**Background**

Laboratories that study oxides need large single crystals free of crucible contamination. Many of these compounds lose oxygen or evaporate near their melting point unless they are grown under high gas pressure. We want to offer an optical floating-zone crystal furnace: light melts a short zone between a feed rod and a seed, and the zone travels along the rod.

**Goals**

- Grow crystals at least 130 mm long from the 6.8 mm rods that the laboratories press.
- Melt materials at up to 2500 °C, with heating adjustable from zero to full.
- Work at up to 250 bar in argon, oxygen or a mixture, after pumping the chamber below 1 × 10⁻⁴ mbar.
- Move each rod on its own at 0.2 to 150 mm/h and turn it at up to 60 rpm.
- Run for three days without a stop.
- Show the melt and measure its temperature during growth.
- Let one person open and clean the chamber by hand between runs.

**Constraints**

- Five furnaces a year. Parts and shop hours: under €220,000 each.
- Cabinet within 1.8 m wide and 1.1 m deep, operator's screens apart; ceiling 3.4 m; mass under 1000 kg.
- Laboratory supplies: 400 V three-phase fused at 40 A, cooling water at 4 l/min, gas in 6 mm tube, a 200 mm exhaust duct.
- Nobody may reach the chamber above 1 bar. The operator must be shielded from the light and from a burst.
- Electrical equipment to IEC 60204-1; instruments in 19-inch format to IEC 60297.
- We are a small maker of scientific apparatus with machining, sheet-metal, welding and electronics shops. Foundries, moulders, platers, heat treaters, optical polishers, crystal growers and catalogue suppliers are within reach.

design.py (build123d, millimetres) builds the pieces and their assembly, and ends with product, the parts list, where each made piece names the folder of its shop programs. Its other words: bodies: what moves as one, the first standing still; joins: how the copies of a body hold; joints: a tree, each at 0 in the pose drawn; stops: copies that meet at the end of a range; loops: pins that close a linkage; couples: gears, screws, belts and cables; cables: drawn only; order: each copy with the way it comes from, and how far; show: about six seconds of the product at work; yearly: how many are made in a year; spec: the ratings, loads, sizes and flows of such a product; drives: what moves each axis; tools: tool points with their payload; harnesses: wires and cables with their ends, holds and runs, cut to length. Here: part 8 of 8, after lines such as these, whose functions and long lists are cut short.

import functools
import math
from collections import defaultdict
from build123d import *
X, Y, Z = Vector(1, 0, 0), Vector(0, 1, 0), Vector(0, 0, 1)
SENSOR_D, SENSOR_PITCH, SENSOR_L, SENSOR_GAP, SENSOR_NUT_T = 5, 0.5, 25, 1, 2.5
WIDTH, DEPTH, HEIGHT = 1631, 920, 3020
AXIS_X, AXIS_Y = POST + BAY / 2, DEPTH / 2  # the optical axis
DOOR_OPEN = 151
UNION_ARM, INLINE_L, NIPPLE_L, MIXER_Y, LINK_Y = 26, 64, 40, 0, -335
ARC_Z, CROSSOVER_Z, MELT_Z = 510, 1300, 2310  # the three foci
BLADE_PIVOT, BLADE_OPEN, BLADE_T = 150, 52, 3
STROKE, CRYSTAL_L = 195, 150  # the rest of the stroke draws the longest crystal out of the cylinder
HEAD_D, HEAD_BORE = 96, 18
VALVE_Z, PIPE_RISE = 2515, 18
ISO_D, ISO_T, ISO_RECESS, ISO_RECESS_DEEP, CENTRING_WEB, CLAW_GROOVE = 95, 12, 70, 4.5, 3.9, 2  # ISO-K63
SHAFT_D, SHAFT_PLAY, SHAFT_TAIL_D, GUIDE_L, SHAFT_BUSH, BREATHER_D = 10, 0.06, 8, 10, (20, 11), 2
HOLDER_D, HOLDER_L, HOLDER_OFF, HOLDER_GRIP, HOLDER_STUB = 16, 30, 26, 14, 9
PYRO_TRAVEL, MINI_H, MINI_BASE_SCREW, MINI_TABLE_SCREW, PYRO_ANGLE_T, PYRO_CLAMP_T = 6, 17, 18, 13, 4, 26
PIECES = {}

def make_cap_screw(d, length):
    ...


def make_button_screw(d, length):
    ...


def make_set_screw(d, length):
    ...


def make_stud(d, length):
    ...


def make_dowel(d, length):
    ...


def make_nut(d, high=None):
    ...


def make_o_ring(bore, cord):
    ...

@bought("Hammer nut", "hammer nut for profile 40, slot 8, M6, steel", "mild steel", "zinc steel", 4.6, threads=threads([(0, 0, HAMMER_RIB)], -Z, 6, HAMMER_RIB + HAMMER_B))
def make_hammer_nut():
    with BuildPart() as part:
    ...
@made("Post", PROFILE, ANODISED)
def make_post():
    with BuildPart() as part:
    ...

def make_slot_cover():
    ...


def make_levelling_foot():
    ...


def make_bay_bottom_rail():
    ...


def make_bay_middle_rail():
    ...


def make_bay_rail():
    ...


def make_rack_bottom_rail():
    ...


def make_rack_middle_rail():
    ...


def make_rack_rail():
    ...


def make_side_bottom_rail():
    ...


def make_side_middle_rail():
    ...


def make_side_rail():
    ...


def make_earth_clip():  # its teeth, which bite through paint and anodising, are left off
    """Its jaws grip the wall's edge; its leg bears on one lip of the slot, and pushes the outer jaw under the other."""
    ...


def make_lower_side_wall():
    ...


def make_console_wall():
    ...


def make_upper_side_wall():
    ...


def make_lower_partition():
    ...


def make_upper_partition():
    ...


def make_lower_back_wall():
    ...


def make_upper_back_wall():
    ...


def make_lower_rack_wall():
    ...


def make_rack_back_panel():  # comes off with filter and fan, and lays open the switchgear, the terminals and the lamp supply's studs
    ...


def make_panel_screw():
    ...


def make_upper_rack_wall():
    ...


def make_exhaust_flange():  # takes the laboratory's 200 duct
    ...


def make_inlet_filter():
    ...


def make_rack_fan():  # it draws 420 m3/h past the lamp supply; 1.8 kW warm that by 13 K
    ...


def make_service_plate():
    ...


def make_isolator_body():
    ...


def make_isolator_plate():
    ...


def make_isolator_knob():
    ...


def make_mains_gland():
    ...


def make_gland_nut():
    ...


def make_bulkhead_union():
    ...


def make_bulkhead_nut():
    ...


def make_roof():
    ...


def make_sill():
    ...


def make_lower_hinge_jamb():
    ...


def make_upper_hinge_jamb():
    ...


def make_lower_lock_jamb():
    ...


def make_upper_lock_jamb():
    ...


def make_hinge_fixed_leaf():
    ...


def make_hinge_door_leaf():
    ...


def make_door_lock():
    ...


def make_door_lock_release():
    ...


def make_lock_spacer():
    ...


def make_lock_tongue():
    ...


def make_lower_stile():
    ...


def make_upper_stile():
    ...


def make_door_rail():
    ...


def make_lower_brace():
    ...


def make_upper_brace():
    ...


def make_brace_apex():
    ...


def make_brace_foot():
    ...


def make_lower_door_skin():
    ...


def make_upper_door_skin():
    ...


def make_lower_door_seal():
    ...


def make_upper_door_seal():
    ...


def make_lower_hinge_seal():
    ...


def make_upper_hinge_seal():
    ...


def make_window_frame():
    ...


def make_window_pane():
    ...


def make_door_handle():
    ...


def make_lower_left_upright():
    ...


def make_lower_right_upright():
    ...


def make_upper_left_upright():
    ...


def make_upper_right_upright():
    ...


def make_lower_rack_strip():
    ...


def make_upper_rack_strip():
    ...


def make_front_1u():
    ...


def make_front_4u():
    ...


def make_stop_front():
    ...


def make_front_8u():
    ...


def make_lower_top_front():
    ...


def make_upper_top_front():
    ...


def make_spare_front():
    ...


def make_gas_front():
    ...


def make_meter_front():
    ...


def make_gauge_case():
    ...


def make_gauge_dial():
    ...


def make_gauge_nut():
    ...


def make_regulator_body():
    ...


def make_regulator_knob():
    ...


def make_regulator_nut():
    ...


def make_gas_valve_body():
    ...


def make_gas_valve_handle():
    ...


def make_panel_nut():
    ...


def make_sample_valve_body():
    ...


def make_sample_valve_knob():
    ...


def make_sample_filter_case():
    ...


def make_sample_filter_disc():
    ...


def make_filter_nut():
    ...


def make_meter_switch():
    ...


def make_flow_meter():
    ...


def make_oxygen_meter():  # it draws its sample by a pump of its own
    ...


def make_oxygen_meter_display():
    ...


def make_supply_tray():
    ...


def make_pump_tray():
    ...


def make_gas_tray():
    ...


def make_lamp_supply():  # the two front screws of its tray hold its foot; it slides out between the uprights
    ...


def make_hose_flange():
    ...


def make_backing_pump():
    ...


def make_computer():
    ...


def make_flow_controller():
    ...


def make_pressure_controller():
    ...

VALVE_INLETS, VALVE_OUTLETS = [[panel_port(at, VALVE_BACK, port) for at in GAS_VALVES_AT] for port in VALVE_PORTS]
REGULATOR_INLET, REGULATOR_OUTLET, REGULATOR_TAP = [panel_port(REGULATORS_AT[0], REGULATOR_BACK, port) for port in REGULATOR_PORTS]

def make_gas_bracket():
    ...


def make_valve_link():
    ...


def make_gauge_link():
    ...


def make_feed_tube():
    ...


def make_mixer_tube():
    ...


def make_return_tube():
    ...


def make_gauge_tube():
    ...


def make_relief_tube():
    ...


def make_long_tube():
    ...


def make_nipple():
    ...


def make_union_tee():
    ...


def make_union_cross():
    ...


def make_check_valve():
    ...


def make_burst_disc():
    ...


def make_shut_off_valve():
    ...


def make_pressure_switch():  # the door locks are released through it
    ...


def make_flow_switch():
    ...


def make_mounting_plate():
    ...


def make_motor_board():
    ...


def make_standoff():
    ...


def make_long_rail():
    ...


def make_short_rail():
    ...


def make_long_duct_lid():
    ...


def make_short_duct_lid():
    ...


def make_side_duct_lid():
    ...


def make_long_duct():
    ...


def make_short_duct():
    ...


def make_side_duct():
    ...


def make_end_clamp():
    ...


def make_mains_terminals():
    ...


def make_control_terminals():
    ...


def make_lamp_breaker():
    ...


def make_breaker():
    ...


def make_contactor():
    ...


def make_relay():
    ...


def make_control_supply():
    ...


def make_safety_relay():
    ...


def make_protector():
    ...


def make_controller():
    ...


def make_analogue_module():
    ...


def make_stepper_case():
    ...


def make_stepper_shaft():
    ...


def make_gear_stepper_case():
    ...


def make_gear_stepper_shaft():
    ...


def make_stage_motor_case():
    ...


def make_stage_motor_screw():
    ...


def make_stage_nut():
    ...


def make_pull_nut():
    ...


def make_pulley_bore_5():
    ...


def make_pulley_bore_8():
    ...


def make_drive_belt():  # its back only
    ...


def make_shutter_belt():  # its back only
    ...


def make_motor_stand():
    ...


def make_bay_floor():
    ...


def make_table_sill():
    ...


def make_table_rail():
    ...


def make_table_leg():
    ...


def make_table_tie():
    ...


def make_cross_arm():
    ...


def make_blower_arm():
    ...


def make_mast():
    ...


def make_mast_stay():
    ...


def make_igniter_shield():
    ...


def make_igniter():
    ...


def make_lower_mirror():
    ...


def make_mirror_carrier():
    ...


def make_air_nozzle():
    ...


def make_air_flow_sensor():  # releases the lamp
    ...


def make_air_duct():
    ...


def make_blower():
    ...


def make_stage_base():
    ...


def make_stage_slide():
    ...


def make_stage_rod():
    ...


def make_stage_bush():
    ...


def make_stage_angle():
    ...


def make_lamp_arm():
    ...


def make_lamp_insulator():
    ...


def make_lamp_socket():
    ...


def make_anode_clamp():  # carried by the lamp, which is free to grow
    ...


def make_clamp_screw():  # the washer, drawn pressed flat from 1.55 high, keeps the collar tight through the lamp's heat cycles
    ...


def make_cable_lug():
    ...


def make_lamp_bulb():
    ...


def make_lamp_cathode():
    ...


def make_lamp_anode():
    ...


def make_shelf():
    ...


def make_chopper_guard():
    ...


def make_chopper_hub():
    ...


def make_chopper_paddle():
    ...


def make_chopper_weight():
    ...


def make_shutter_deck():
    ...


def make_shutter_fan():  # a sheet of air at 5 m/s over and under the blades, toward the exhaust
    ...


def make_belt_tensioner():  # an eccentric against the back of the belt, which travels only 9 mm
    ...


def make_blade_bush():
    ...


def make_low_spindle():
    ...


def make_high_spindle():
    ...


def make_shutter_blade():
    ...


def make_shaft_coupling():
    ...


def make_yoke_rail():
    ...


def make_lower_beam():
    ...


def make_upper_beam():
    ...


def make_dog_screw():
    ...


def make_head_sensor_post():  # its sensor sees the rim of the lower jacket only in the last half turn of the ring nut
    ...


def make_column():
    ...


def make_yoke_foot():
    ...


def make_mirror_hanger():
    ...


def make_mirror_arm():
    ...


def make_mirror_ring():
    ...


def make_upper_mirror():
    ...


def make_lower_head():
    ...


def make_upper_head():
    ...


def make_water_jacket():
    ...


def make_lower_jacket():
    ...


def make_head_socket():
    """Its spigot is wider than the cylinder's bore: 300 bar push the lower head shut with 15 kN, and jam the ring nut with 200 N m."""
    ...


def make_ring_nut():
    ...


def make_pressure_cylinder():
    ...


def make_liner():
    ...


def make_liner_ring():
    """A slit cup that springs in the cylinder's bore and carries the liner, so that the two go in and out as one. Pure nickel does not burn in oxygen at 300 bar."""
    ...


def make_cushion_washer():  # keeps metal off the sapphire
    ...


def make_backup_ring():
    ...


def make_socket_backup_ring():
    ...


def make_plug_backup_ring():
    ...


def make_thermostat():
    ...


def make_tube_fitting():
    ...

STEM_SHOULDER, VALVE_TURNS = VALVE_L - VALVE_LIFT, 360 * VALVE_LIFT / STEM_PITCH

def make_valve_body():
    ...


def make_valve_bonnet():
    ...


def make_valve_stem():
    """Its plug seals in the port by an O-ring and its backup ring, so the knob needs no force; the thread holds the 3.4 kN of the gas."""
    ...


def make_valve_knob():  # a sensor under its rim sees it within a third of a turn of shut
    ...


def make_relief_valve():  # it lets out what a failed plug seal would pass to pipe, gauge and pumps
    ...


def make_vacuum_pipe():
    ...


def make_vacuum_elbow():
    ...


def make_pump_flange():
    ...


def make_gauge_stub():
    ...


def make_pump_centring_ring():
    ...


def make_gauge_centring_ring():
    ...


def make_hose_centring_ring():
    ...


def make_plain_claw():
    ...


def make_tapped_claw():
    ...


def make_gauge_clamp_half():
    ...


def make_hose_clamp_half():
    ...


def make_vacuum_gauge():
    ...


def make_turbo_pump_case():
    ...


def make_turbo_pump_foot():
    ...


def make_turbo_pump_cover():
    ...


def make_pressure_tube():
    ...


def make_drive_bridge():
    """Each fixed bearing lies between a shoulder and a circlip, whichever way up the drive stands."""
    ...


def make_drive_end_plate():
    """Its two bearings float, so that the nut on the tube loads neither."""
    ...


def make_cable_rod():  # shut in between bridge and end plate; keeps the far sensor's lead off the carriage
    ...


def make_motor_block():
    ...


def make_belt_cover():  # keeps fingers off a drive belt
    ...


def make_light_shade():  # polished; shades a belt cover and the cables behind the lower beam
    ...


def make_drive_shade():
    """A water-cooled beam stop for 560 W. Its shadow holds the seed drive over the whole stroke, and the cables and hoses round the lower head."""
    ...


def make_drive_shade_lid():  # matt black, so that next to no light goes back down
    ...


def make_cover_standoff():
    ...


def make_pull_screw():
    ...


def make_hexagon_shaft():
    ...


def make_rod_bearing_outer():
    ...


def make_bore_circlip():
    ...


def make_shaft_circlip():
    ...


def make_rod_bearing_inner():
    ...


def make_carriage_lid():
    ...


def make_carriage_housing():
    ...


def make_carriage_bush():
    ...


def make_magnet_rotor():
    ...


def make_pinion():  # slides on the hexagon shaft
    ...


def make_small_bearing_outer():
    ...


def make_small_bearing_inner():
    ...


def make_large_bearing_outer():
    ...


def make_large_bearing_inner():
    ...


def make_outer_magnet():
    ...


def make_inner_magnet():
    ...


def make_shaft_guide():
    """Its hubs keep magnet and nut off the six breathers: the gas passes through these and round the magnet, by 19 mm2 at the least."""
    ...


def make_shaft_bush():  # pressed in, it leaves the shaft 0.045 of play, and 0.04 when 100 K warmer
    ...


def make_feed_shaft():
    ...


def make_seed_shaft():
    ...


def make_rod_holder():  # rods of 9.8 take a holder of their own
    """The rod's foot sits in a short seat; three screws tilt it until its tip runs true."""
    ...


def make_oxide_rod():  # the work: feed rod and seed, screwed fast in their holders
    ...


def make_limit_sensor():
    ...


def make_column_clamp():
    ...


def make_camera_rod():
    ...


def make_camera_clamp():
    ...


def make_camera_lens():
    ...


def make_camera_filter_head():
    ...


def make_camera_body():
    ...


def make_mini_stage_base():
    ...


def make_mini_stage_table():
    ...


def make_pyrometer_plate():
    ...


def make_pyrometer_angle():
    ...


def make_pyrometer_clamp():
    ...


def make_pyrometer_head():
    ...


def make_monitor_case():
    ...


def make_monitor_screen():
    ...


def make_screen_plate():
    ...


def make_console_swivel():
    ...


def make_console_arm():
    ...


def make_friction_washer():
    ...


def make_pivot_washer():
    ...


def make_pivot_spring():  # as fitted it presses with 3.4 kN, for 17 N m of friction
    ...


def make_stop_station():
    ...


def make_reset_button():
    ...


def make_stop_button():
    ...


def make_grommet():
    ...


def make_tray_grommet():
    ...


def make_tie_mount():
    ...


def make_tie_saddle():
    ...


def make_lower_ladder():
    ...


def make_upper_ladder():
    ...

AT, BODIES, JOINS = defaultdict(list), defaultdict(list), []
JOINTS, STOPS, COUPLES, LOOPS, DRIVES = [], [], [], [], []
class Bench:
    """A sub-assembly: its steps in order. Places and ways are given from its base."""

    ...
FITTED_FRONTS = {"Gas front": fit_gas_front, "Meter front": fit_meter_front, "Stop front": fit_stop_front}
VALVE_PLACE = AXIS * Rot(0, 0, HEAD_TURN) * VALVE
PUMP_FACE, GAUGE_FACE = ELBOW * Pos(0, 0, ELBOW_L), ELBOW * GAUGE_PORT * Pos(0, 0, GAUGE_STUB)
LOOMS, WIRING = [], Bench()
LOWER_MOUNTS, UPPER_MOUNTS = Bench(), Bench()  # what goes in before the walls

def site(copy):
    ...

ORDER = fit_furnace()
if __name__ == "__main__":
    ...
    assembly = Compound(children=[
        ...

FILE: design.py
        *[place * make_slot_cover() for place in AT["Slot cover"]],  # Slot cover
        *[place * make_levelling_foot() for place in AT["Levelling foot"]],  # Levelling foot
        *[place * make_bay_bottom_rail() for place in AT["Bay bottom rail"]],  # Bay bottom rail
        *[place * make_bay_middle_rail() for place in AT["Bay middle rail"]],  # Bay middle rail
        *[place * make_bay_rail() for place in AT["Bay rail"]],  # Bay rail
        *[place * make_rack_bottom_rail() for place in AT["Rack bottom rail"]],  # Rack bottom rail
        *[place * make_rack_middle_rail() for place in AT["Rack middle rail"]],  # Rack middle rail
        *[place * make_rack_rail() for place in AT["Rack rail"]],  # Rack rail
        *[place * make_side_bottom_rail() for place in AT["Side bottom rail"]],  # Side bottom rail
        *[place * make_side_middle_rail() for place in AT["Side middle rail"]],  # Side middle rail
        *[place * make_side_rail() for place in AT["Side rail"]],  # Side rail
        *[place * make_lower_side_wall() for place in AT["Lower side wall"]],  # Lower side wall
        *[place * make_console_wall() for place in AT["Console wall"]],  # Console wall
        *[place * make_upper_side_wall() for place in AT["Upper side wall"]],  # Upper side wall
        *[place * make_lower_partition() for place in AT["Lower partition"]],  # Lower partition
        *[place * make_upper_partition() for place in AT["Upper partition"]],  # Upper partition
        *[place * make_lower_back_wall() for place in AT["Lower back wall"]],  # Lower back wall
        *[place * make_upper_back_wall() for place in AT["Upper back wall"]],  # Upper back wall
        *[place * make_lower_rack_wall() for place in AT["Lower rack wall"]],  # Lower rack wall
        *[place * make_rack_back_panel() for place in AT["Rack back panel"]],  # Rack back panel
        *[place * make_panel_screw() for place in AT["Panel screw"]],  # Panel screw
        *[place * make_upper_rack_wall() for place in AT["Upper rack wall"]],  # Upper rack wall
        *[place * make_earth_clip() for place in AT["Earth clip"]],  # Earth clip
        *[place * make_exhaust_flange() for place in AT["Exhaust flange"]],  # Exhaust flange
        *[place * make_grommet() for place in AT["Grommet"]],  # Grommet
        *[place * make_tray_grommet() for place in AT["Tray grommet"]],  # Tray grommet
        *[place * make_tie_mount() for place in AT["Tie mount"]],  # Tie mount
        *[place * make_tie_saddle() for place in AT["Tie saddle"]],  # Tie saddle
        *[place * make_lower_ladder() for place in AT["Lower ladder"]],  # Lower ladder
        *[place * make_upper_ladder() for place in AT["Upper ladder"]],  # Upper ladder
        *[place * make_inlet_filter() for place in AT["Inlet filter"]],  # Inlet filter
        *[place * make_rack_fan() for place in AT["Rack fan"]],  # Rack fan
        *[place * make_service_plate() for place in AT["Service plate"]],  # Service plate
        *[place * make_isolator_body() for place in AT["Isolator body"]],  # Isolator body
        *[place * make_isolator_plate() for place in AT["Isolator plate"]],  # Isolator plate
        *[place * make_isolator_knob() for place in AT["Isolator knob"]],  # Isolator knob
        *[place * make_mains_gland() for place in AT["Mains gland"]],  # Mains gland
        *[place * make_gland_nut() for place in AT["Gland nut"]],  # Gland nut
        *[place * make_bulkhead_union() for place in AT["Bulkhead union"]],  # Bulkhead union
        *[place * make_bulkhead_nut() for place in AT["Bulkhead nut"]],  # Bulkhead nut
        *[place * make_roof() for place in AT["Roof"]],  # Roof
        *[place * make_sill() for place in AT["Sill"]],  # Sill
        *[place * make_lower_hinge_jamb() for place in AT["Lower hinge jamb"]],  # Lower hinge jamb
        *[place * make_upper_hinge_jamb() for place in AT["Upper hinge jamb"]],  # Upper hinge jamb
        *[place * make_lower_lock_jamb() for place in AT["Lower lock jamb"]],  # Lower lock jamb
        *[place * make_upper_lock_jamb() for place in AT["Upper lock jamb"]],  # Upper lock jamb
        *[place * make_hinge_fixed_leaf() for place in AT["Hinge fixed leaf"]],  # Hinge fixed leaf
        *[place * make_hinge_door_leaf() for place in AT["Hinge door leaf"]],  # Hinge door leaf
        *[place * make_door_lock() for place in AT["Door lock"]],  # Door lock
        *[place * make_door_lock_release() for place in AT["Door lock release"]],  # Door lock release
        *[place * make_lock_spacer() for place in AT["Lock spacer"]],  # Lock spacer
        *[place * make_lock_tongue() for place in AT["Lock tongue"]],  # Lock tongue
        *[place * make_lower_stile() for place in AT["Lower stile"]],  # Lower stile
        *[place * make_upper_stile() for place in AT["Upper stile"]],  # Upper stile
        *[place * make_door_rail() for place in AT["Door rail"]],  # Door rail
        *[place * make_lower_brace() for place in AT["Lower brace"]],  # Lower brace
        *[place * make_upper_brace() for place in AT["Upper brace"]],  # Upper brace
        *[place * make_brace_apex() for place in AT["Brace apex"]],  # Brace apex
        *[place * make_brace_foot() for place in AT["Brace foot"]],  # Brace foot
        *[place * make_lower_door_skin() for place in AT["Lower door skin"]],  # Lower door skin
        *[place * make_upper_door_skin() for place in AT["Upper door skin"]],  # Upper door skin

        *[place * make_lower_door_seal() for place in AT["Lower door seal"]],  # Lower door seal
        *[place * make_upper_door_seal() for place in AT["Upper door seal"]],  # Upper door seal
        *[place * make_lower_hinge_seal() for place in AT["Lower hinge seal"]],  # Lower hinge seal
        *[place * make_upper_hinge_seal() for place in AT["Upper hinge seal"]],  # Upper hinge seal
        *[place * make_window_frame() for place in AT["Window frame"]],  # Window frame
        *[place * make_window_pane() for place in AT["Window pane"]],  # Window pane
        *[place * make_door_handle() for place in AT["Door handle"]],  # Door handle
        *[place * make_lower_left_upright() for place in AT["Lower left upright"]],  # Lower left upright
        *[place * make_lower_right_upright() for place in AT["Lower right upright"]],  # Lower right upright
        *[place * make_upper_left_upright() for place in AT["Upper left upright"]],  # Upper left upright
        *[place * make_upper_right_upright() for place in AT["Upper right upright"]],  # Upper right upright
        *[place * make_lower_rack_strip() for place in AT["Lower rack strip"]],  # Lower rack strip
        *[place * make_upper_rack_strip() for place in AT["Upper rack strip"]],  # Upper rack strip
        *[place * make_front_1u() for place in AT["Front 1U"]],  # Front 1U
        *[place * make_front_4u() for place in AT["Front 4U"]],  # Front 4U
        *[place * make_stop_front() for place in AT["Stop front"]],  # Stop front
        *[place * make_front_8u() for place in AT["Front 8U"]],  # Front 8U
        *[place * make_lower_top_front() for place in AT["Lower top front"]],  # Lower top front
        *[place * make_upper_top_front() for place in AT["Upper top front"]],  # Upper top front
        *[place * make_gas_front() for place in AT["Gas front"]],  # Gas front
        *[place * make_meter_front() for place in AT["Meter front"]],  # Meter front
        *[place * make_spare_front() for place in AT["Spare front"]],  # Spare front
        *[place * make_gauge_case() for place in AT["Gauge case"]],  # Gauge case
        *[place * make_gauge_dial() for place in AT["Gauge dial"]],  # Gauge dial
        *[place * make_gauge_nut() for place in AT["Gauge nut"]],  # Gauge nut
        *[place * make_regulator_body() for place in AT["Regulator body"]],  # Regulator body
        *[place * make_regulator_knob() for place in AT["Regulator knob"]],  # Regulator knob
        *[place * make_regulator_nut() for place in AT["Regulator nut"]],  # Regulator nut
        *[place * make_gas_valve_body() for place in AT["Gas valve body"]],  # Gas valve body
        *[place * make_gas_valve_handle() for place in AT["Gas valve handle"]],  # Gas valve handle
        *[place * make_panel_nut() for place in AT["Panel nut"]],  # Panel nut
        *[place * make_sample_valve_body() for place in AT["Sample valve body"]],  # Sample valve body
        *[place * make_sample_valve_knob() for place in AT["Sample valve knob"]],  # Sample valve knob
        *[place * make_sample_filter_case() for place in AT["Sample filter case"]],  # Sample filter case
        *[place * make_sample_filter_disc() for place in AT["Sample filter disc"]],  # Sample filter disc
        *[place * make_filter_nut() for place in AT["Filter nut"]],  # Filter nut
        *[place * make_meter_switch() for place in AT["Meter switch"]],  # Meter switch
        *[place * make_flow_meter() for place in AT["Flow meter"]],  # Flow meter
        *[place * make_oxygen_meter() for place in AT["Oxygen meter"]],  # Oxygen meter
        *[place * make_oxygen_meter_display() for place in AT["Oxygen meter display"]],  # Oxygen meter display
        *[place * make_supply_tray() for place in AT["Supply tray"]],  # Supply tray
        *[place * make_pump_tray() for place in AT["Pump tray"]],  # Pump tray
        *[place * make_gas_tray() for place in AT["Gas tray"]],  # Gas tray
        *[place * make_lamp_supply() for place in AT["Lamp supply"]],  # Lamp supply
        *[place * make_backing_pump() for place in AT["Backing pump"]],  # Backing pump
        *[place * make_computer() for place in AT["Computer"]],  # Computer
        *[place * make_flow_controller() for place in AT["Flow controller"]],  # Flow controller
        *[place * make_pressure_controller() for place in AT["Pressure controller"]],  # Pressure controller
        *[place * make_gas_bracket() for place in AT["Gas bracket"]],  # Gas bracket
        *[place * make_valve_link() for place in AT["Valve link"]],  # Valve link
        *[place * make_gauge_link() for place in AT["Gauge link"]],  # Gauge link
        *[place * make_feed_tube() for place in AT["Feed tube"]],  # Feed tube
        *[place * make_mixer_tube() for place in AT["Mixer tube"]],  # Mixer tube
        *[place * make_return_tube() for place in AT["Return tube"]],  # Return tube
        *[place * make_gauge_tube() for place in AT["Gauge tube"]],  # Gauge tube
        *[place * make_relief_tube() for place in AT["Relief tube"]],  # Relief tube
        *[place * make_long_tube() for place in AT["Long tube"]],  # Long tube
        *[place * make_nipple() for place in AT["Nipple"]],  # Nipple
        *[place * make_union_tee() for place in AT["Union tee"]],  # Union tee
        *[place * make_union_cross() for place in AT["Union cross"]],  # Union cross
        *[place * make_check_valve() for place in AT["Check valve"]],  # Check valve
        *[place * make_burst_disc() for place in AT["Burst disc"]],  # Burst disc
        *[place * make_shut_off_valve() for place in AT["Shut-off valve"]],  # Shut-off valve
        *[place * make_pressure_switch() for place in AT["Pressure switch"]],  # Pressure switch
        *[place * make_flow_switch() for place in AT["Flow switch"]],  # Flow switch
        *[place * make_mounting_plate() for place in AT["Mounting plate"]],  # Mounting plate
        *[place * make_motor_board() for place in AT["Motor board"]],  # Motor board
        *[place * make_standoff() for place in AT["Standoff"]],  # Standoff
        *[place * make_long_rail() for place in AT["Long rail"]],  # Long rail
        *[place * make_short_rail() for place in AT["Short rail"]],  # Short rail
        *[place * make_long_duct() for place in AT["Long duct"]],  # Long duct
        *[place * make_short_duct() for place in AT["Short duct"]],  # Short duct
        *[place * make_side_duct() for place in AT["Side duct"]],  # Side duct
        *[place * make_long_duct_lid() for place in AT["Long duct lid"]],  # Long duct lid
        *[place * make_short_duct_lid() for place in AT["Short duct lid"]],  # Short duct lid
        *[place * make_side_duct_lid() for place in AT["Side duct lid"]],  # Side duct lid
        *[place * make_end_clamp() for place in AT["End clamp"]],  # End clamp
        *[place * make_mains_terminals() for place in AT["Mains terminals"]],  # Mains terminals
        *[place * make_control_terminals() for place in AT["Control terminals"]],  # Control terminals
        *[place * make_lamp_breaker() for place in AT["Lamp breaker"]],  # Lamp breaker
        *[place * make_breaker() for place in AT["Breaker"]],  # Breaker
        *[place * make_contactor() for place in AT["Contactor"]],  # Contactor
        *[place * make_relay() for place in AT["Relay"]],  # Relay
        *[place * make_control_supply() for place in AT["Control supply"]],  # Control supply
        *[place * make_safety_relay() for place in AT["Safety relay"]],  # Safety relay
        *[place * make_protector() for place in AT["Protector"]],  # Protector
        *[place * make_controller() for place in AT["Controller"]],  # Controller
        *[place * make_analogue_module() for place in AT["Analogue module"]],  # Analogue module
        *[place * make_stepper_case() for place in AT["Stepper case"]],  # Stepper case
        *[place * make_stepper_shaft() for place in AT["Stepper shaft"]],  # Stepper shaft
        *[place * make_gear_stepper_case() for place in AT["Gear stepper case"]],  # Gear stepper case
        *[place * make_gear_stepper_shaft() for place in AT["Gear stepper shaft"]],  # Gear stepper shaft
        *[place * make_stage_motor_case() for place in AT["Stage motor case"]],  # Stage motor case
        *[place * make_stage_motor_screw() for place in AT["Stage motor screw"]],  # Stage motor screw
        *[place * make_stage_nut() for place in AT["Stage nut"]],  # Stage nut
        *[place * make_pull_nut() for place in AT["Pull nut"]],  # Pull nut
        *[place * make_pulley_bore_5() for place in AT["Pulley bore 5"]],  # Pulley bore 5
        *[place * make_pulley_bore_8() for place in AT["Pulley bore 8"]],  # Pulley bore 8
        *[place * make_drive_belt() for place in AT["Drive belt"]],  # Drive belt
        *[place * make_shutter_belt() for place in AT["Shutter belt"]],  # Shutter belt
        *[place * make_motor_stand() for place in AT["Motor stand"]],  # Motor stand
        *[place * make_bay_floor() for place in AT["Bay floor"]],  # Bay floor
        *[place * make_table_sill() for place in AT["Table sill"]],  # Table sill
        *[place * make_table_rail() for place in AT["Table rail"]],  # Table rail
        *[place * make_table_leg() for place in AT["Table leg"]],  # Table leg
        *[place * make_table_tie() for place in AT["Table tie"]],  # Table tie
        *[place * make_cross_arm() for place in AT["Cross arm"]],  # Cross arm
        *[place * make_blower_arm() for place in AT["Blower arm"]],  # Blower arm
        *[place * make_mast() for place in AT["Mast"]],  # Mast
        *[place * make_mast_stay() for place in AT["Mast stay"]],  # Mast stay
        *[place * make_igniter_shield() for place in AT["Igniter shield"]],  # Igniter shield
        *[place * make_igniter() for place in AT["Igniter"]],  # Igniter
        *[place * make_lower_mirror() for place in AT["Lower mirror"]],  # Lower mirror
        *[place * make_mirror_carrier() for place in AT["Mirror carrier"]],  # Mirror carrier
        *[place * make_air_nozzle() for place in AT["Air nozzle"]],  # Air nozzle
        *[place * make_air_flow_sensor() for place in AT["Air flow sensor"]],  # Air flow sensor
        *[place * make_air_duct() for place in AT["Air duct"]],  # Air duct
        *[place * make_blower() for place in AT["Blower"]],  # Blower
        *[place * make_stage_base() for place in AT["Stage base"]],  # Stage base
        *[place * make_stage_slide() for place in AT["Stage slide"]],  # Stage slide
        *[place * make_stage_rod() for place in AT["Stage rod"]],  # Stage rod
        *[place * make_stage_bush() for place in AT["Stage bush"]],  # Stage bush
        *[place * make_stage_angle() for place in AT["Stage angle"]],  # Stage angle
        *[place * make_lamp_arm() for place in AT["Lamp arm"]],  # Lamp arm
        *[place * make_lamp_insulator() for place in AT["Lamp insulator"]],  # Lamp insulator
        *[place * make_lamp_socket() for place in AT["Lamp socket"]],  # Lamp socket
        *[place * make_anode_clamp() for place in AT["Anode clamp"]],  # Anode clamp
        *[place * make_clamp_screw() for place in AT["Clamp screw"]],  # Clamp screw
        *[place * make_cable_lug() for place in AT["Cable lug"]],  # Cable lug
        *[place * make_lamp_bulb() for place in AT["Lamp bulb"]],  # Lamp bulb
        *[place * make_lamp_cathode() for place in AT["Lamp cathode"]],  # Lamp cathode
        *[place * make_lamp_anode() for place in AT["Lamp anode"]],  # Lamp anode
        *[place * make_shelf() for place in AT["Shelf"]],  # Shelf
        *[place * make_chopper_guard() for place in AT["Chopper guard"]],  # Chopper guard
        *[place * make_chopper_hub() for place in AT["Chopper hub"]],  # Chopper hub
        *[place * make_chopper_paddle() for place in AT["Chopper paddle"]],  # Chopper paddle
        *[place * make_chopper_weight() for place in AT["Chopper weight"]],  # Chopper weight
        *[place * make_shutter_deck() for place in AT["Shutter deck"]],  # Shutter deck
        *[place * make_belt_tensioner() for place in AT["Belt tensioner"]],  # Belt tensioner
        *[place * make_blade_bush() for place in AT["Blade bush"]],  # Blade bush
        *[place * make_low_spindle() for place in AT["Low spindle"]],  # Low spindle
        *[place * make_high_spindle() for place in AT["High spindle"]],  # High spindle
        *[place * make_shutter_blade() for place in AT["Shutter blade"]],  # Shutter blade
        *[place * make_shutter_fan() for place in AT["Shutter fan"]],  # Shutter fan
        *[place * make_shaft_coupling() for place in AT["Shaft coupling"]],  # Shaft coupling
        *[place * make_yoke_rail() for place in AT["Yoke rail"]],  # Yoke rail
        *[place * make_lower_beam() for place in AT["Lower beam"]],  # Lower beam
        *[place * make_upper_beam() for place in AT["Upper beam"]],  # Upper beam
        *[place * make_dog_screw() for place in AT["Dog screw"]],  # Dog screw
        *[place * make_head_sensor_post() for place in AT["Head sensor post"]],  # Head sensor post
        *[place * make_column() for place in AT["Column"]],  # Column
        *[place * make_yoke_foot() for place in AT["Yoke foot"]],  # Yoke foot
        *[place * make_mirror_hanger() for place in AT["Mirror hanger"]],  # Mirror hanger
        *[place * make_mirror_arm() for place in AT["Mirror arm"]],  # Mirror arm
        *[place * make_mirror_ring() for place in AT["Mirror ring"]],  # Mirror ring
        *[place * make_upper_mirror() for place in AT["Upper mirror"]],  # Upper mirror
        *[place * make_lower_head() for place in AT["Lower head"]],  # Lower head
        *[place * make_upper_head() for place in AT["Upper head"]],  # Upper head
        *[place * make_water_jacket() for place in AT["Water jacket"]],  # Water jacket
        *[place * make_lower_jacket() for place in AT["Lower jacket"]],  # Lower jacket
        *[place * make_head_socket() for place in AT["Head socket"]],  # Head socket
        *[place * make_ring_nut() for place in AT["Ring nut"]],  # Ring nut
        *[place * make_pressure_cylinder() for place in AT["Pressure cylinder"]],  # Pressure cylinder
        *[place * make_liner() for place in AT["Liner"]],  # Liner
        *[place * make_liner_ring() for place in AT["Liner ring"]],  # Liner ring
        *[place * make_cushion_washer() for place in AT["Cushion washer"]],  # Cushion washer
        *[place * make_backup_ring() for place in AT["Backup ring"]],  # Backup ring
        *[place * make_socket_backup_ring() for place in AT["Socket backup ring"]],  # Socket backup ring
        *[place * make_plug_backup_ring() for place in AT["Plug backup ring"]],  # Plug backup ring
        *[place * make_thermostat() for place in AT["Thermostat"]],  # Thermostat
        *[place * make_tube_fitting() for place in AT["Tube fitting"]],  # Tube fitting
        *[place * make_valve_body() for place in AT["Valve body"]],  # Valve body
        *[place * make_valve_bonnet() for place in AT["Valve bonnet"]],  # Valve bonnet
        *[place * make_valve_stem() for place in AT["Valve stem"]],  # Valve stem
        *[place * make_valve_knob() for place in AT["Valve knob"]],  # Valve knob
        *[place * make_relief_valve() for place in AT["Relief valve"]],  # Relief valve
        *[place * make_vacuum_pipe() for place in AT["Vacuum pipe"]],  # Vacuum pipe
        *[place * make_vacuum_elbow() for place in AT["Vacuum elbow"]],  # Vacuum elbow
        *[place * make_pump_flange() for place in AT["Pump flange"]],  # Pump flange
        *[place * make_gauge_stub() for place in AT["Gauge stub"]],  # Gauge stub
        *[place * make_pump_centring_ring() for place in AT["Pump centring ring"]],  # Pump centring ring
        *[place * make_gauge_centring_ring() for place in AT["Gauge centring ring"]],  # Gauge centring ring
        *[place * make_plain_claw() for place in AT["Plain claw"]],  # Plain claw
        *[place * make_tapped_claw() for place in AT["Tapped claw"]],  # Tapped claw
        *[place * make_gauge_clamp_half() for place in AT["Gauge clamp half"]],  # Gauge clamp half
        *[place * make_hose_flange() for place in AT["Hose flange"]],  # Hose flange
        *[place * make_hose_centring_ring() for place in AT["Hose centring ring"]],  # Hose centring ring
        *[place * make_hose_clamp_half() for place in AT["Hose clamp half"]],  # Hose clamp half
        *[place * make_vacuum_gauge() for place in AT["Vacuum gauge"]],  # Vacuum gauge
        *[place * make_turbo_pump_case() for place in AT["Turbo pump case"]],  # Turbo pump case
        *[place * make_turbo_pump_foot() for place in AT["Turbo pump foot"]],  # Turbo pump foot
        *[place * make_turbo_pump_cover() for place in AT["Turbo pump cover"]],  # Turbo pump cover
        *[place * make_pressure_tube() for place in AT["Pressure tube"]],  # Pressure tube
        *[place * make_drive_bridge() for place in AT["Drive bridge"]],  # Drive bridge
        *[place * make_drive_end_plate() for place in AT["Drive end plate"]],  # Drive end plate
        *[place * make_motor_block() for place in AT["Motor block"]],  # Motor block
        *[place * make_belt_cover() for place in AT["Belt cover"]],  # Belt cover
        *[place * make_light_shade() for place in AT["Light shade"]],  # Light shade
        *[place * make_drive_shade() for place in AT["Drive shade"]],  # Drive shade
        *[place * make_drive_shade_lid() for place in AT["Drive shade lid"]],  # Drive shade lid
        *[place * make_cable_rod() for place in AT["Cable rod"]],  # Cable rod
        *[place * make_cover_standoff() for place in AT["Cover standoff"]],  # Cover standoff
        *[place * make_pull_screw() for place in AT["Pull screw"]],  # Pull screw
        *[place * make_hexagon_shaft() for place in AT["Hexagon shaft"]],  # Hexagon shaft
        *[place * make_rod_bearing_outer() for place in AT["Rod bearing outer"]],  # Rod bearing outer
        *[place * make_rod_bearing_inner() for place in AT["Rod bearing inner"]],  # Rod bearing inner
        *[place * make_bore_circlip() for place in AT["Bore circlip"]],  # Bore circlip
        *[place * make_shaft_circlip() for place in AT["Shaft circlip"]],  # Shaft circlip
        *[place * make_carriage_lid() for place in AT["Carriage lid"]],  # Carriage lid
        *[place * make_carriage_housing() for place in AT["Carriage housing"]],  # Carriage housing
        *[place * make_carriage_bush() for place in AT["Carriage bush"]],  # Carriage bush
        *[place * make_magnet_rotor() for place in AT["Magnet rotor"]],  # Magnet rotor
        *[place * make_pinion() for place in AT["Pinion"]],  # Pinion
        *[place * make_small_bearing_outer() for place in AT["Small bearing outer"]],  # Small bearing outer
        *[place * make_small_bearing_inner() for place in AT["Small bearing inner"]],  # Small bearing inner
        *[place * make_large_bearing_outer() for place in AT["Large bearing outer"]],  # Large bearing outer
        *[place * make_large_bearing_inner() for place in AT["Large bearing inner"]],  # Large bearing inner
        *[place * make_outer_magnet() for place in AT["Outer magnet"]],  # Outer magnet
        *[place * make_inner_magnet() for place in AT["Inner magnet"]],  # Inner magnet
        *[place * make_shaft_guide() for place in AT["Shaft guide"]],  # Shaft guide
        *[place * make_shaft_bush() for place in AT["Shaft bush"]],  # Shaft bush
        *[place * make_feed_shaft() for place in AT["Feed shaft"]],  # Feed shaft
        *[place * make_seed_shaft() for place in AT["Seed shaft"]],  # Seed shaft
        *[place * make_rod_holder() for place in AT["Rod holder"]],  # Rod holder
        *[place * make_oxide_rod() for place in AT["Oxide rod"]],  # Oxide rod
        *[place * make_limit_sensor() for place in AT["Limit sensor"]],  # Limit sensor
        *[place * make_column_clamp() for place in AT["Column clamp"]],  # Column clamp
        *[place * make_camera_rod() for place in AT["Camera rod"]],  # Camera rod
        *[place * make_camera_clamp() for place in AT["Camera clamp"]],  # Camera clamp
        *[place * make_camera_lens() for place in AT["Camera lens"]],  # Camera lens
        *[place * make_camera_filter_head() for place in AT["Camera filter head"]],  # Camera filter head
        *[place * make_camera_body() for place in AT["Camera body"]],  # Camera body
        *[place * make_mini_stage_base() for place in AT["Mini stage base"]],  # Mini stage base
        *[place * make_mini_stage_table() for place in AT["Mini stage table"]],  # Mini stage table
        *[place * make_pyrometer_plate() for place in AT["Pyrometer plate"]],  # Pyrometer plate
        *[place * make_pyrometer_angle() for place in AT["Pyrometer angle"]],  # Pyrometer angle
        *[place * make_pyrometer_clamp() for place in AT["Pyrometer clamp"]],  # Pyrometer clamp
        *[place * make_pyrometer_head() for place in AT["Pyrometer head"]],  # Pyrometer head
        *[place * make_monitor_case() for place in AT["Monitor case"]],  # Monitor case
        *[place * make_monitor_screen() for place in AT["Monitor screen"]],  # Monitor screen
        *[place * make_screen_plate() for place in AT["Screen plate"]],  # Screen plate
        *[place * make_console_swivel() for place in AT["Console swivel"]],  # Console swivel
        *[place * make_console_arm() for place in AT["Console arm"]],  # Console arm
        *[place * make_friction_washer() for place in AT["Friction washer"]],  # Friction washer
        *[place * make_pivot_washer() for place in AT["Pivot washer"]],  # Pivot washer
        *[place * make_pivot_spring() for place in AT["Pivot spring"]],  # Pivot spring
        *[place * make_stop_station() for place in AT["Stop station"]],  # Stop station
        *[place * make_stop_button() for place in AT["Stop button"]],  # Stop button
        *[place * make_reset_button() for place in AT["Reset button"]],  # Reset button
        *[place * make_button_screw(4, 6) for place in AT["Button screw M4x6"]],  # Button screw M4x6
        *[place * make_button_screw(4, 8) for place in AT["Button screw M4x8"]],  # Button screw M4x8
        *[place * make_button_screw(4, 12) for place in AT["Button screw M4x12"]],  # Button screw M4x12
        *[place * make_button_screw(4, 20) for place in AT["Button screw M4x20"]],  # Button screw M4x20
        *[place * make_button_screw(5, 12) for place in AT["Button screw M5x12"]],  # Button screw M5x12
        *[place * make_button_screw(6, 10) for place in AT["Button screw M6x10"]],  # Button screw M6x10
        *[place * make_button_screw(6, 12) for place in AT["Button screw M6x12"]],  # Button screw M6x12
        *[place * make_button_screw(6, 16) for place in AT["Button screw M6x16"]],  # Button screw M6x16
        *[place * make_button_screw(8, 20) for place in AT["Button screw M8x20"]],  # Button screw M8x20
        *[place * make_cap_screw(3, 8) for place in AT["Cap screw M3x8"]],  # Cap screw M3x8
        *[place * make_cap_screw(3, 10) for place in AT["Cap screw M3x10"]],  # Cap screw M3x10
        *[place * make_cap_screw(3, 30) for place in AT["Cap screw M3x30"]],  # Cap screw M3x30
        *[place * make_cap_screw(3, 40) for place in AT["Cap screw M3x40"]],  # Cap screw M3x40
        *[place * make_cap_screw(4, 16) for place in AT["Cap screw M4x16"]],  # Cap screw M4x16
        *[place * make_cap_screw(4, 20) for place in AT["Cap screw M4x20"]],  # Cap screw M4x20
        *[place * make_cap_screw(4, 25) for place in AT["Cap screw M4x25"]],  # Cap screw M4x25
        *[place * make_cap_screw(5, 16) for place in AT["Cap screw M5x16"]],  # Cap screw M5x16
        *[place * make_cap_screw(5, 20) for place in AT["Cap screw M5x20"]],  # Cap screw M5x20
        *[place * make_cap_screw(5, 35) for place in AT["Cap screw M5x35"]],  # Cap screw M5x35
        *[place * make_cap_screw(5, 40) for place in AT["Cap screw M5x40"]],  # Cap screw M5x40
        *[place * make_cap_screw(6, 16) for place in AT["Cap screw M6x16"]],  # Cap screw M6x16
        *[place * make_cap_screw(6, 20) for place in AT["Cap screw M6x20"]],  # Cap screw M6x20
        *[place * make_cap_screw(6, 25) for place in AT["Cap screw M6x25"]],  # Cap screw M6x25
        *[place * make_cap_screw(6, 50) for place in AT["Cap screw M6x50"]],  # Cap screw M6x50
        *[place * make_cap_screw(6, 80) for place in AT["Cap screw M6x80"]],  # Cap screw M6x80
        *[place * make_cap_screw(6, 90) for place in AT["Cap screw M6x90"]],  # Cap screw M6x90
        *[place * make_cap_screw(6, 100) for place in AT["Cap screw M6x100"]],  # Cap screw M6x100
        *[place * make_cap_screw(8, 12) for place in AT["Cap screw M8x12"]],  # Cap screw M8x12
        *[place * make_cap_screw(8, 25) for place in AT["Cap screw M8x25"]],  # Cap screw M8x25
        *[place * make_cap_screw(8, 35) for place in AT["Cap screw M8x35"]],  # Cap screw M8x35
        *[place * make_cap_screw(8, 45) for place in AT["Cap screw M8x45"]],  # Cap screw M8x45
        *[place * make_cap_screw(10, 120) for place in AT["Cap screw M10x120"]],  # Cap screw M10x120
        *[place * make_dowel(6, 55) for place in AT["Dowel 6x55"]],  # Dowel 6x55
        *[place * make_dowel(10, 22) for place in AT["Dowel 10x22"]],  # Dowel 10x22
        *[place * make_nut(6) for place in AT["Nut M6"]],  # Nut M6
        *[place * make_nut(8) for place in AT["Nut M8"]],  # Nut M8
        *[place * make_nut(10) for place in AT["Nut M10"]],  # Nut M10
        *[place * make_nut(20) for place in AT["Nut M20"]],  # Nut M20
        *[place * make_o_ring(9, 2) for place in AT["O ring 9x2"]],  # O ring 9x2
        *[place * make_o_ring(11, 2) for place in AT["O ring 11x2"]],  # O ring 11x2
        *[place * make_o_ring(18, 2.5) for place in AT["O ring 18x2.5"]],  # O ring 18x2.5
        *[place * make_o_ring(18, 5) for place in AT["O ring 18x5"]],  # O ring 18x5
        *[place * make_o_ring(24, 2.5) for place in AT["O ring 24x2.5"]],  # O ring 24x2.5
        *[place * make_o_ring(27, 2) for place in AT["O ring 27x2"]],  # O ring 27x2
        *[place * make_o_ring(28, 5) for place in AT["O ring 28x5"]],  # O ring 28x5
        *[place * make_o_ring(32, 2.5) for place in AT["O ring 32x2.5"]],  # O ring 32x2.5
        *[place * make_o_ring(40, 2.5) for place in AT["O ring 40x2.5"]],  # O ring 40x2.5
        *[place * make_o_ring(72, 5.3) for place in AT["O ring 72x5.3"]],  # O ring 72x5.3
        *[place * make_set_screw(3, 4) for place in AT["Set screw M3x4"]],  # Set screw M3x4
        *[place * make_set_screw(3, 5) for place in AT["Set screw M3x5"]],  # Set screw M3x5
        *[place * make_set_screw(4, 5) for place in AT["Set screw M4x5"]],  # Set screw M4x5
        *[place * make_set_screw(4, 6) for place in AT["Set screw M4x6"]],  # Set screw M4x6
        *[place * make_set_screw(4, 10) for place in AT["Set screw M4x10"]],  # Set screw M4x10
        *[place * make_set_screw(5, 8) for place in AT["Set screw M5x8"]],  # Set screw M5x8
        *[place * make_stud(6, 20) for place in AT["Stud M6x20"]],  # Stud M6x20
        *[place * make_stud(6, 25) for place in AT["Stud M6x25"]],  # Stud M6x25
        *[place * make_stud(6, 70) for place in AT["Stud M6x70"]],  # Stud M6x70
        *[place * make_stud(6, 80) for place in AT["Stud M6x80"]],  # Stud M6x80
        *[place * make_nut(SENSOR_D, SENSOR_NUT_T) for place in AT["Thin nut M5x0.5"]],  # Thin nut M5x0.5
    ])


def mate(copy, name, place):
    face = Bench(place)
    return [copy, name, face.point(), face.way(Z)]


def flow(medium, bar, bore, inlet, outlet, **valve):
    """Between two (copy, a point of its passage); hoses join one stretch to the next."""
    return {"of": medium, "bar": bar, "bore": bore, "in": site(inlet[0])[1].point(inlet[1]), "out": site(outlet[0])[1].point(outlet[1]), **valve}


MOUTH = UNION_ARM - 2

product = {
    "name": "Optical floating-zone crystal furnace",
    "yearly": 5,

    "pieces": PIECES,
    "bodies": dict(BODIES),
    "joins": JOINS,
    "joints": JOINTS,
    "stops": STOPS,
    "loops": LOOPS,
    "couples": COUPLES,
    "drives": DRIVES,
    "tools": [
        {"on": "Rod holder-1", "at": [AXIS_X, AXIS_Y, MELT_Z + HOLDER_OFF], "payload_kg": 0.15},  # a feed rod of 9.8 x 200
        {"on": "Rod holder-2", "at": [AXIS_X, AXIS_Y, MELT_Z - HOLDER_OFF], "payload_kg": 0.15},
    ],
    # Supplies
    #   400 V, three phases, N and PE, 13 A from a line fused at 40 A: Mains gland, Isolator, Mains terminals (5 x 10).
    #   The 2.5 mm2 taps from these to the breakers are under 3 m long and lie in ducts (IEC 60204-1, 7.2.8).
    #   400 V 10 A: Lamp breaker, both Contactors in series, Lamp supply (4 x 2.5); from it 32 V 155 A through the Igniter to the lamp's anode, and back from its cathode (50 mm2).
    #   230 V 2.3 A: Breaker-1; Rack fan and both monitors direct, Blower and Backing pump each by a Relay (3 x 0.75).
    #   230 V 0.5 A, from behind both Contactors: Breaker-2, Relay-3, Igniter (3 x 0.75).
    #   24 V 20 A: Breaker-3, Control supply, Protector. Its channels: controls 3 A, motors 8 A (through both Contactors to the Motor board),
    #   Door locks 2 A, gas instruments 3 A, turbo pump 6 A, Computer 6 A.
    #   The locks' channel also feeds the Controller's group of outputs for door release and gas; the controls' channel feeds its other group.
    #   Earth: the terminal rail; from it the Service plate, a stud on the frame, and each mains unit by its cable. The walls are bonded by Earth clips,
    #   trays, roof and fronts by their screws; the doors carry no electrics, and have only their hinges.
    # Motors, each on its own channel of the Motor board (4 cores, screened)
    #   feed and seed pull, shutter: Gear stepper, 1.3 A; feed and seed turn, chopper: Stepper, 1.7 A;
    #   lamp x, y, z: Stage motor, 1.3 A; pyrometer across and up: Mini stage, 0.4 A.
    # Inputs
    #   Stop station and four Door locks: two channels in series to the Safety relay, with the Thermostat of the shutter deck in one and that of the upper head in the other.
    #   It drops the Contactors (lamp, igniter, motors) and the gas, and comes in again only by the Reset button, in series with both mirror contacts.
    #   When it drops, the Controller clears its run and gas outputs: after a reset, lamp, axes and gas each wait for a start from the console.
    #   Gas: an output of the Controller, a contact of the Safety relay, the sensor of the shut vacuum valve and that of the shut lower head in series to the Shut-off valve.
    #   Doors: the locks open only with current, which passes the Pressure switch; so no hand reaches ring nut or vacuum valve above 0.5 bar, as long as this single switch works. A second one is still to be added.
    #   Cooling: the Flow switch feeds the Air flow sensor, whose Relay-4 passes the lamp supply's run signal.
    #   The Shutter fan (0.35 A, 2 x 0.25) runs with the controls; if it fails, the Thermostat at the rim of the deck's opening trips.
    #   Limit sensors of the axes: Motor board (3 x 0.14). Air flow sensor, Flow switch, turbo pump: Controller.
    #   Flow and Pressure controllers, Vacuum gauge, Oxygen meter, the lamp's current: Analogue modules (screened).
    #   Camera (Cat6), pyrometer (USB) and monitors (HDMI, USB): Computer. RS-485 links Computer, Controller and Motor board.
    "cables": [],
    "harnesses": [loom.harness() for loom in LOOMS],
    "order": ORDER,
    "show": [
        {"move": {"feed pull": CRYSTAL_L, "shutter": -BLADE_OPEN, "lamp x": 5, "lamp y": 5, "lamp z": 6, "pyrometer up": -PYRO_TRAVEL}, "seconds": 1.2},
        {"light": True, "seconds": 0.3},
        {"move": {"shutter": 0, "lamp x": 0, "lamp y": 0, "lamp z": 0, "pyrometer across": 4}, "seconds": 0.8},
        {"move": {"feed pull": 0, "seed pull": CRYSTAL_L, "feed turn": 720, "seed turn": 720, "chopper": 1440, "pyrometer up": PYRO_TRAVEL}, "seconds": 3, "steady": True},
        {"move": {"upper door": DOOR_OPEN, "lower door": DOOR_OPEN, "console": 27}, "seconds": 1.2},
    ],
    "spec": {
        "size": [None, None, HEIGHT],
        "grams": 830000,
        "volts": 400,
        "watts": 7500,
        "bar": 300,
        "mbar": 1e-5,
        "rpm": 70,
        "hot": {"Lamp bulb-1": 700},
        "flows": [
            flow("argon", 300, 2, ("Bulkhead union-1", Z * MOUTH), ("Shut-off valve-1", Z * (INLINE_L - 2))),
            flow("oxygen", 300, 2, ("Bulkhead union-2", Z * MOUTH), ("Shut-off valve-1", Z * (INLINE_L - 2))),
            flow("gas", 300, 2, ("Tube fitting-4", Z * MOUTH), ("Tube fitting-1", Z * MOUTH)),
            flow("gas", 300, 2, ("Union cross-1", -X * MOUTH), ("Bulkhead union-4", Z * MOUTH)),
            flow("gas", 1, 3, ("Upper head-1", Z * VALVE_Z + X * (HEAD_BORE + SHAFT_D) / 4), ("Pump flange-1", Z * ISO_T / 2), open={"vacuum valve": VALVE_TURNS}, shut={"vacuum valve": 0}),
            flow("water", 3, 3, ("Tube fitting-6", Z * MOUTH), ("Tube fitting-5", Z * MOUTH)),
            flow("water", 3, 3, ("Tube fitting-2", Z * MOUTH), ("Tube fitting-3", Z * MOUTH)),
            flow("water", 3, 3, ("Tube fitting-7", Z * MOUTH), ("Tube fitting-8", Z * MOUTH)),
        ],
        "meets": ["O2", "Ar"],
        "vacuum": ["Upper head-1", "Lower head-1", "Head socket-1", "Pressure cylinder-1", "Pressure tube-1", "Pressure tube-2", "Valve body-1", "Vacuum pipe-1", "Vacuum elbow-1"],
        "mates": [
            mate("Pump flange-1", "ISO-K63 flange", VALVE_PLACE * PUMP_FACE),
            mate("Gauge stub-1", "KF25 flange", VALVE_PLACE * GAUGE_FACE),
            ["Front 4U-1", "rack 19"],
            ["Screen plate-1", "VESA 100"],
        ],
        "loads": [{"in": "Pressure cylinder-1", "bar": 300}, {"in": "Pressure tube-1", "bar": 300}, {"in": "Pressure tube-2", "bar": 300}],
    },
}
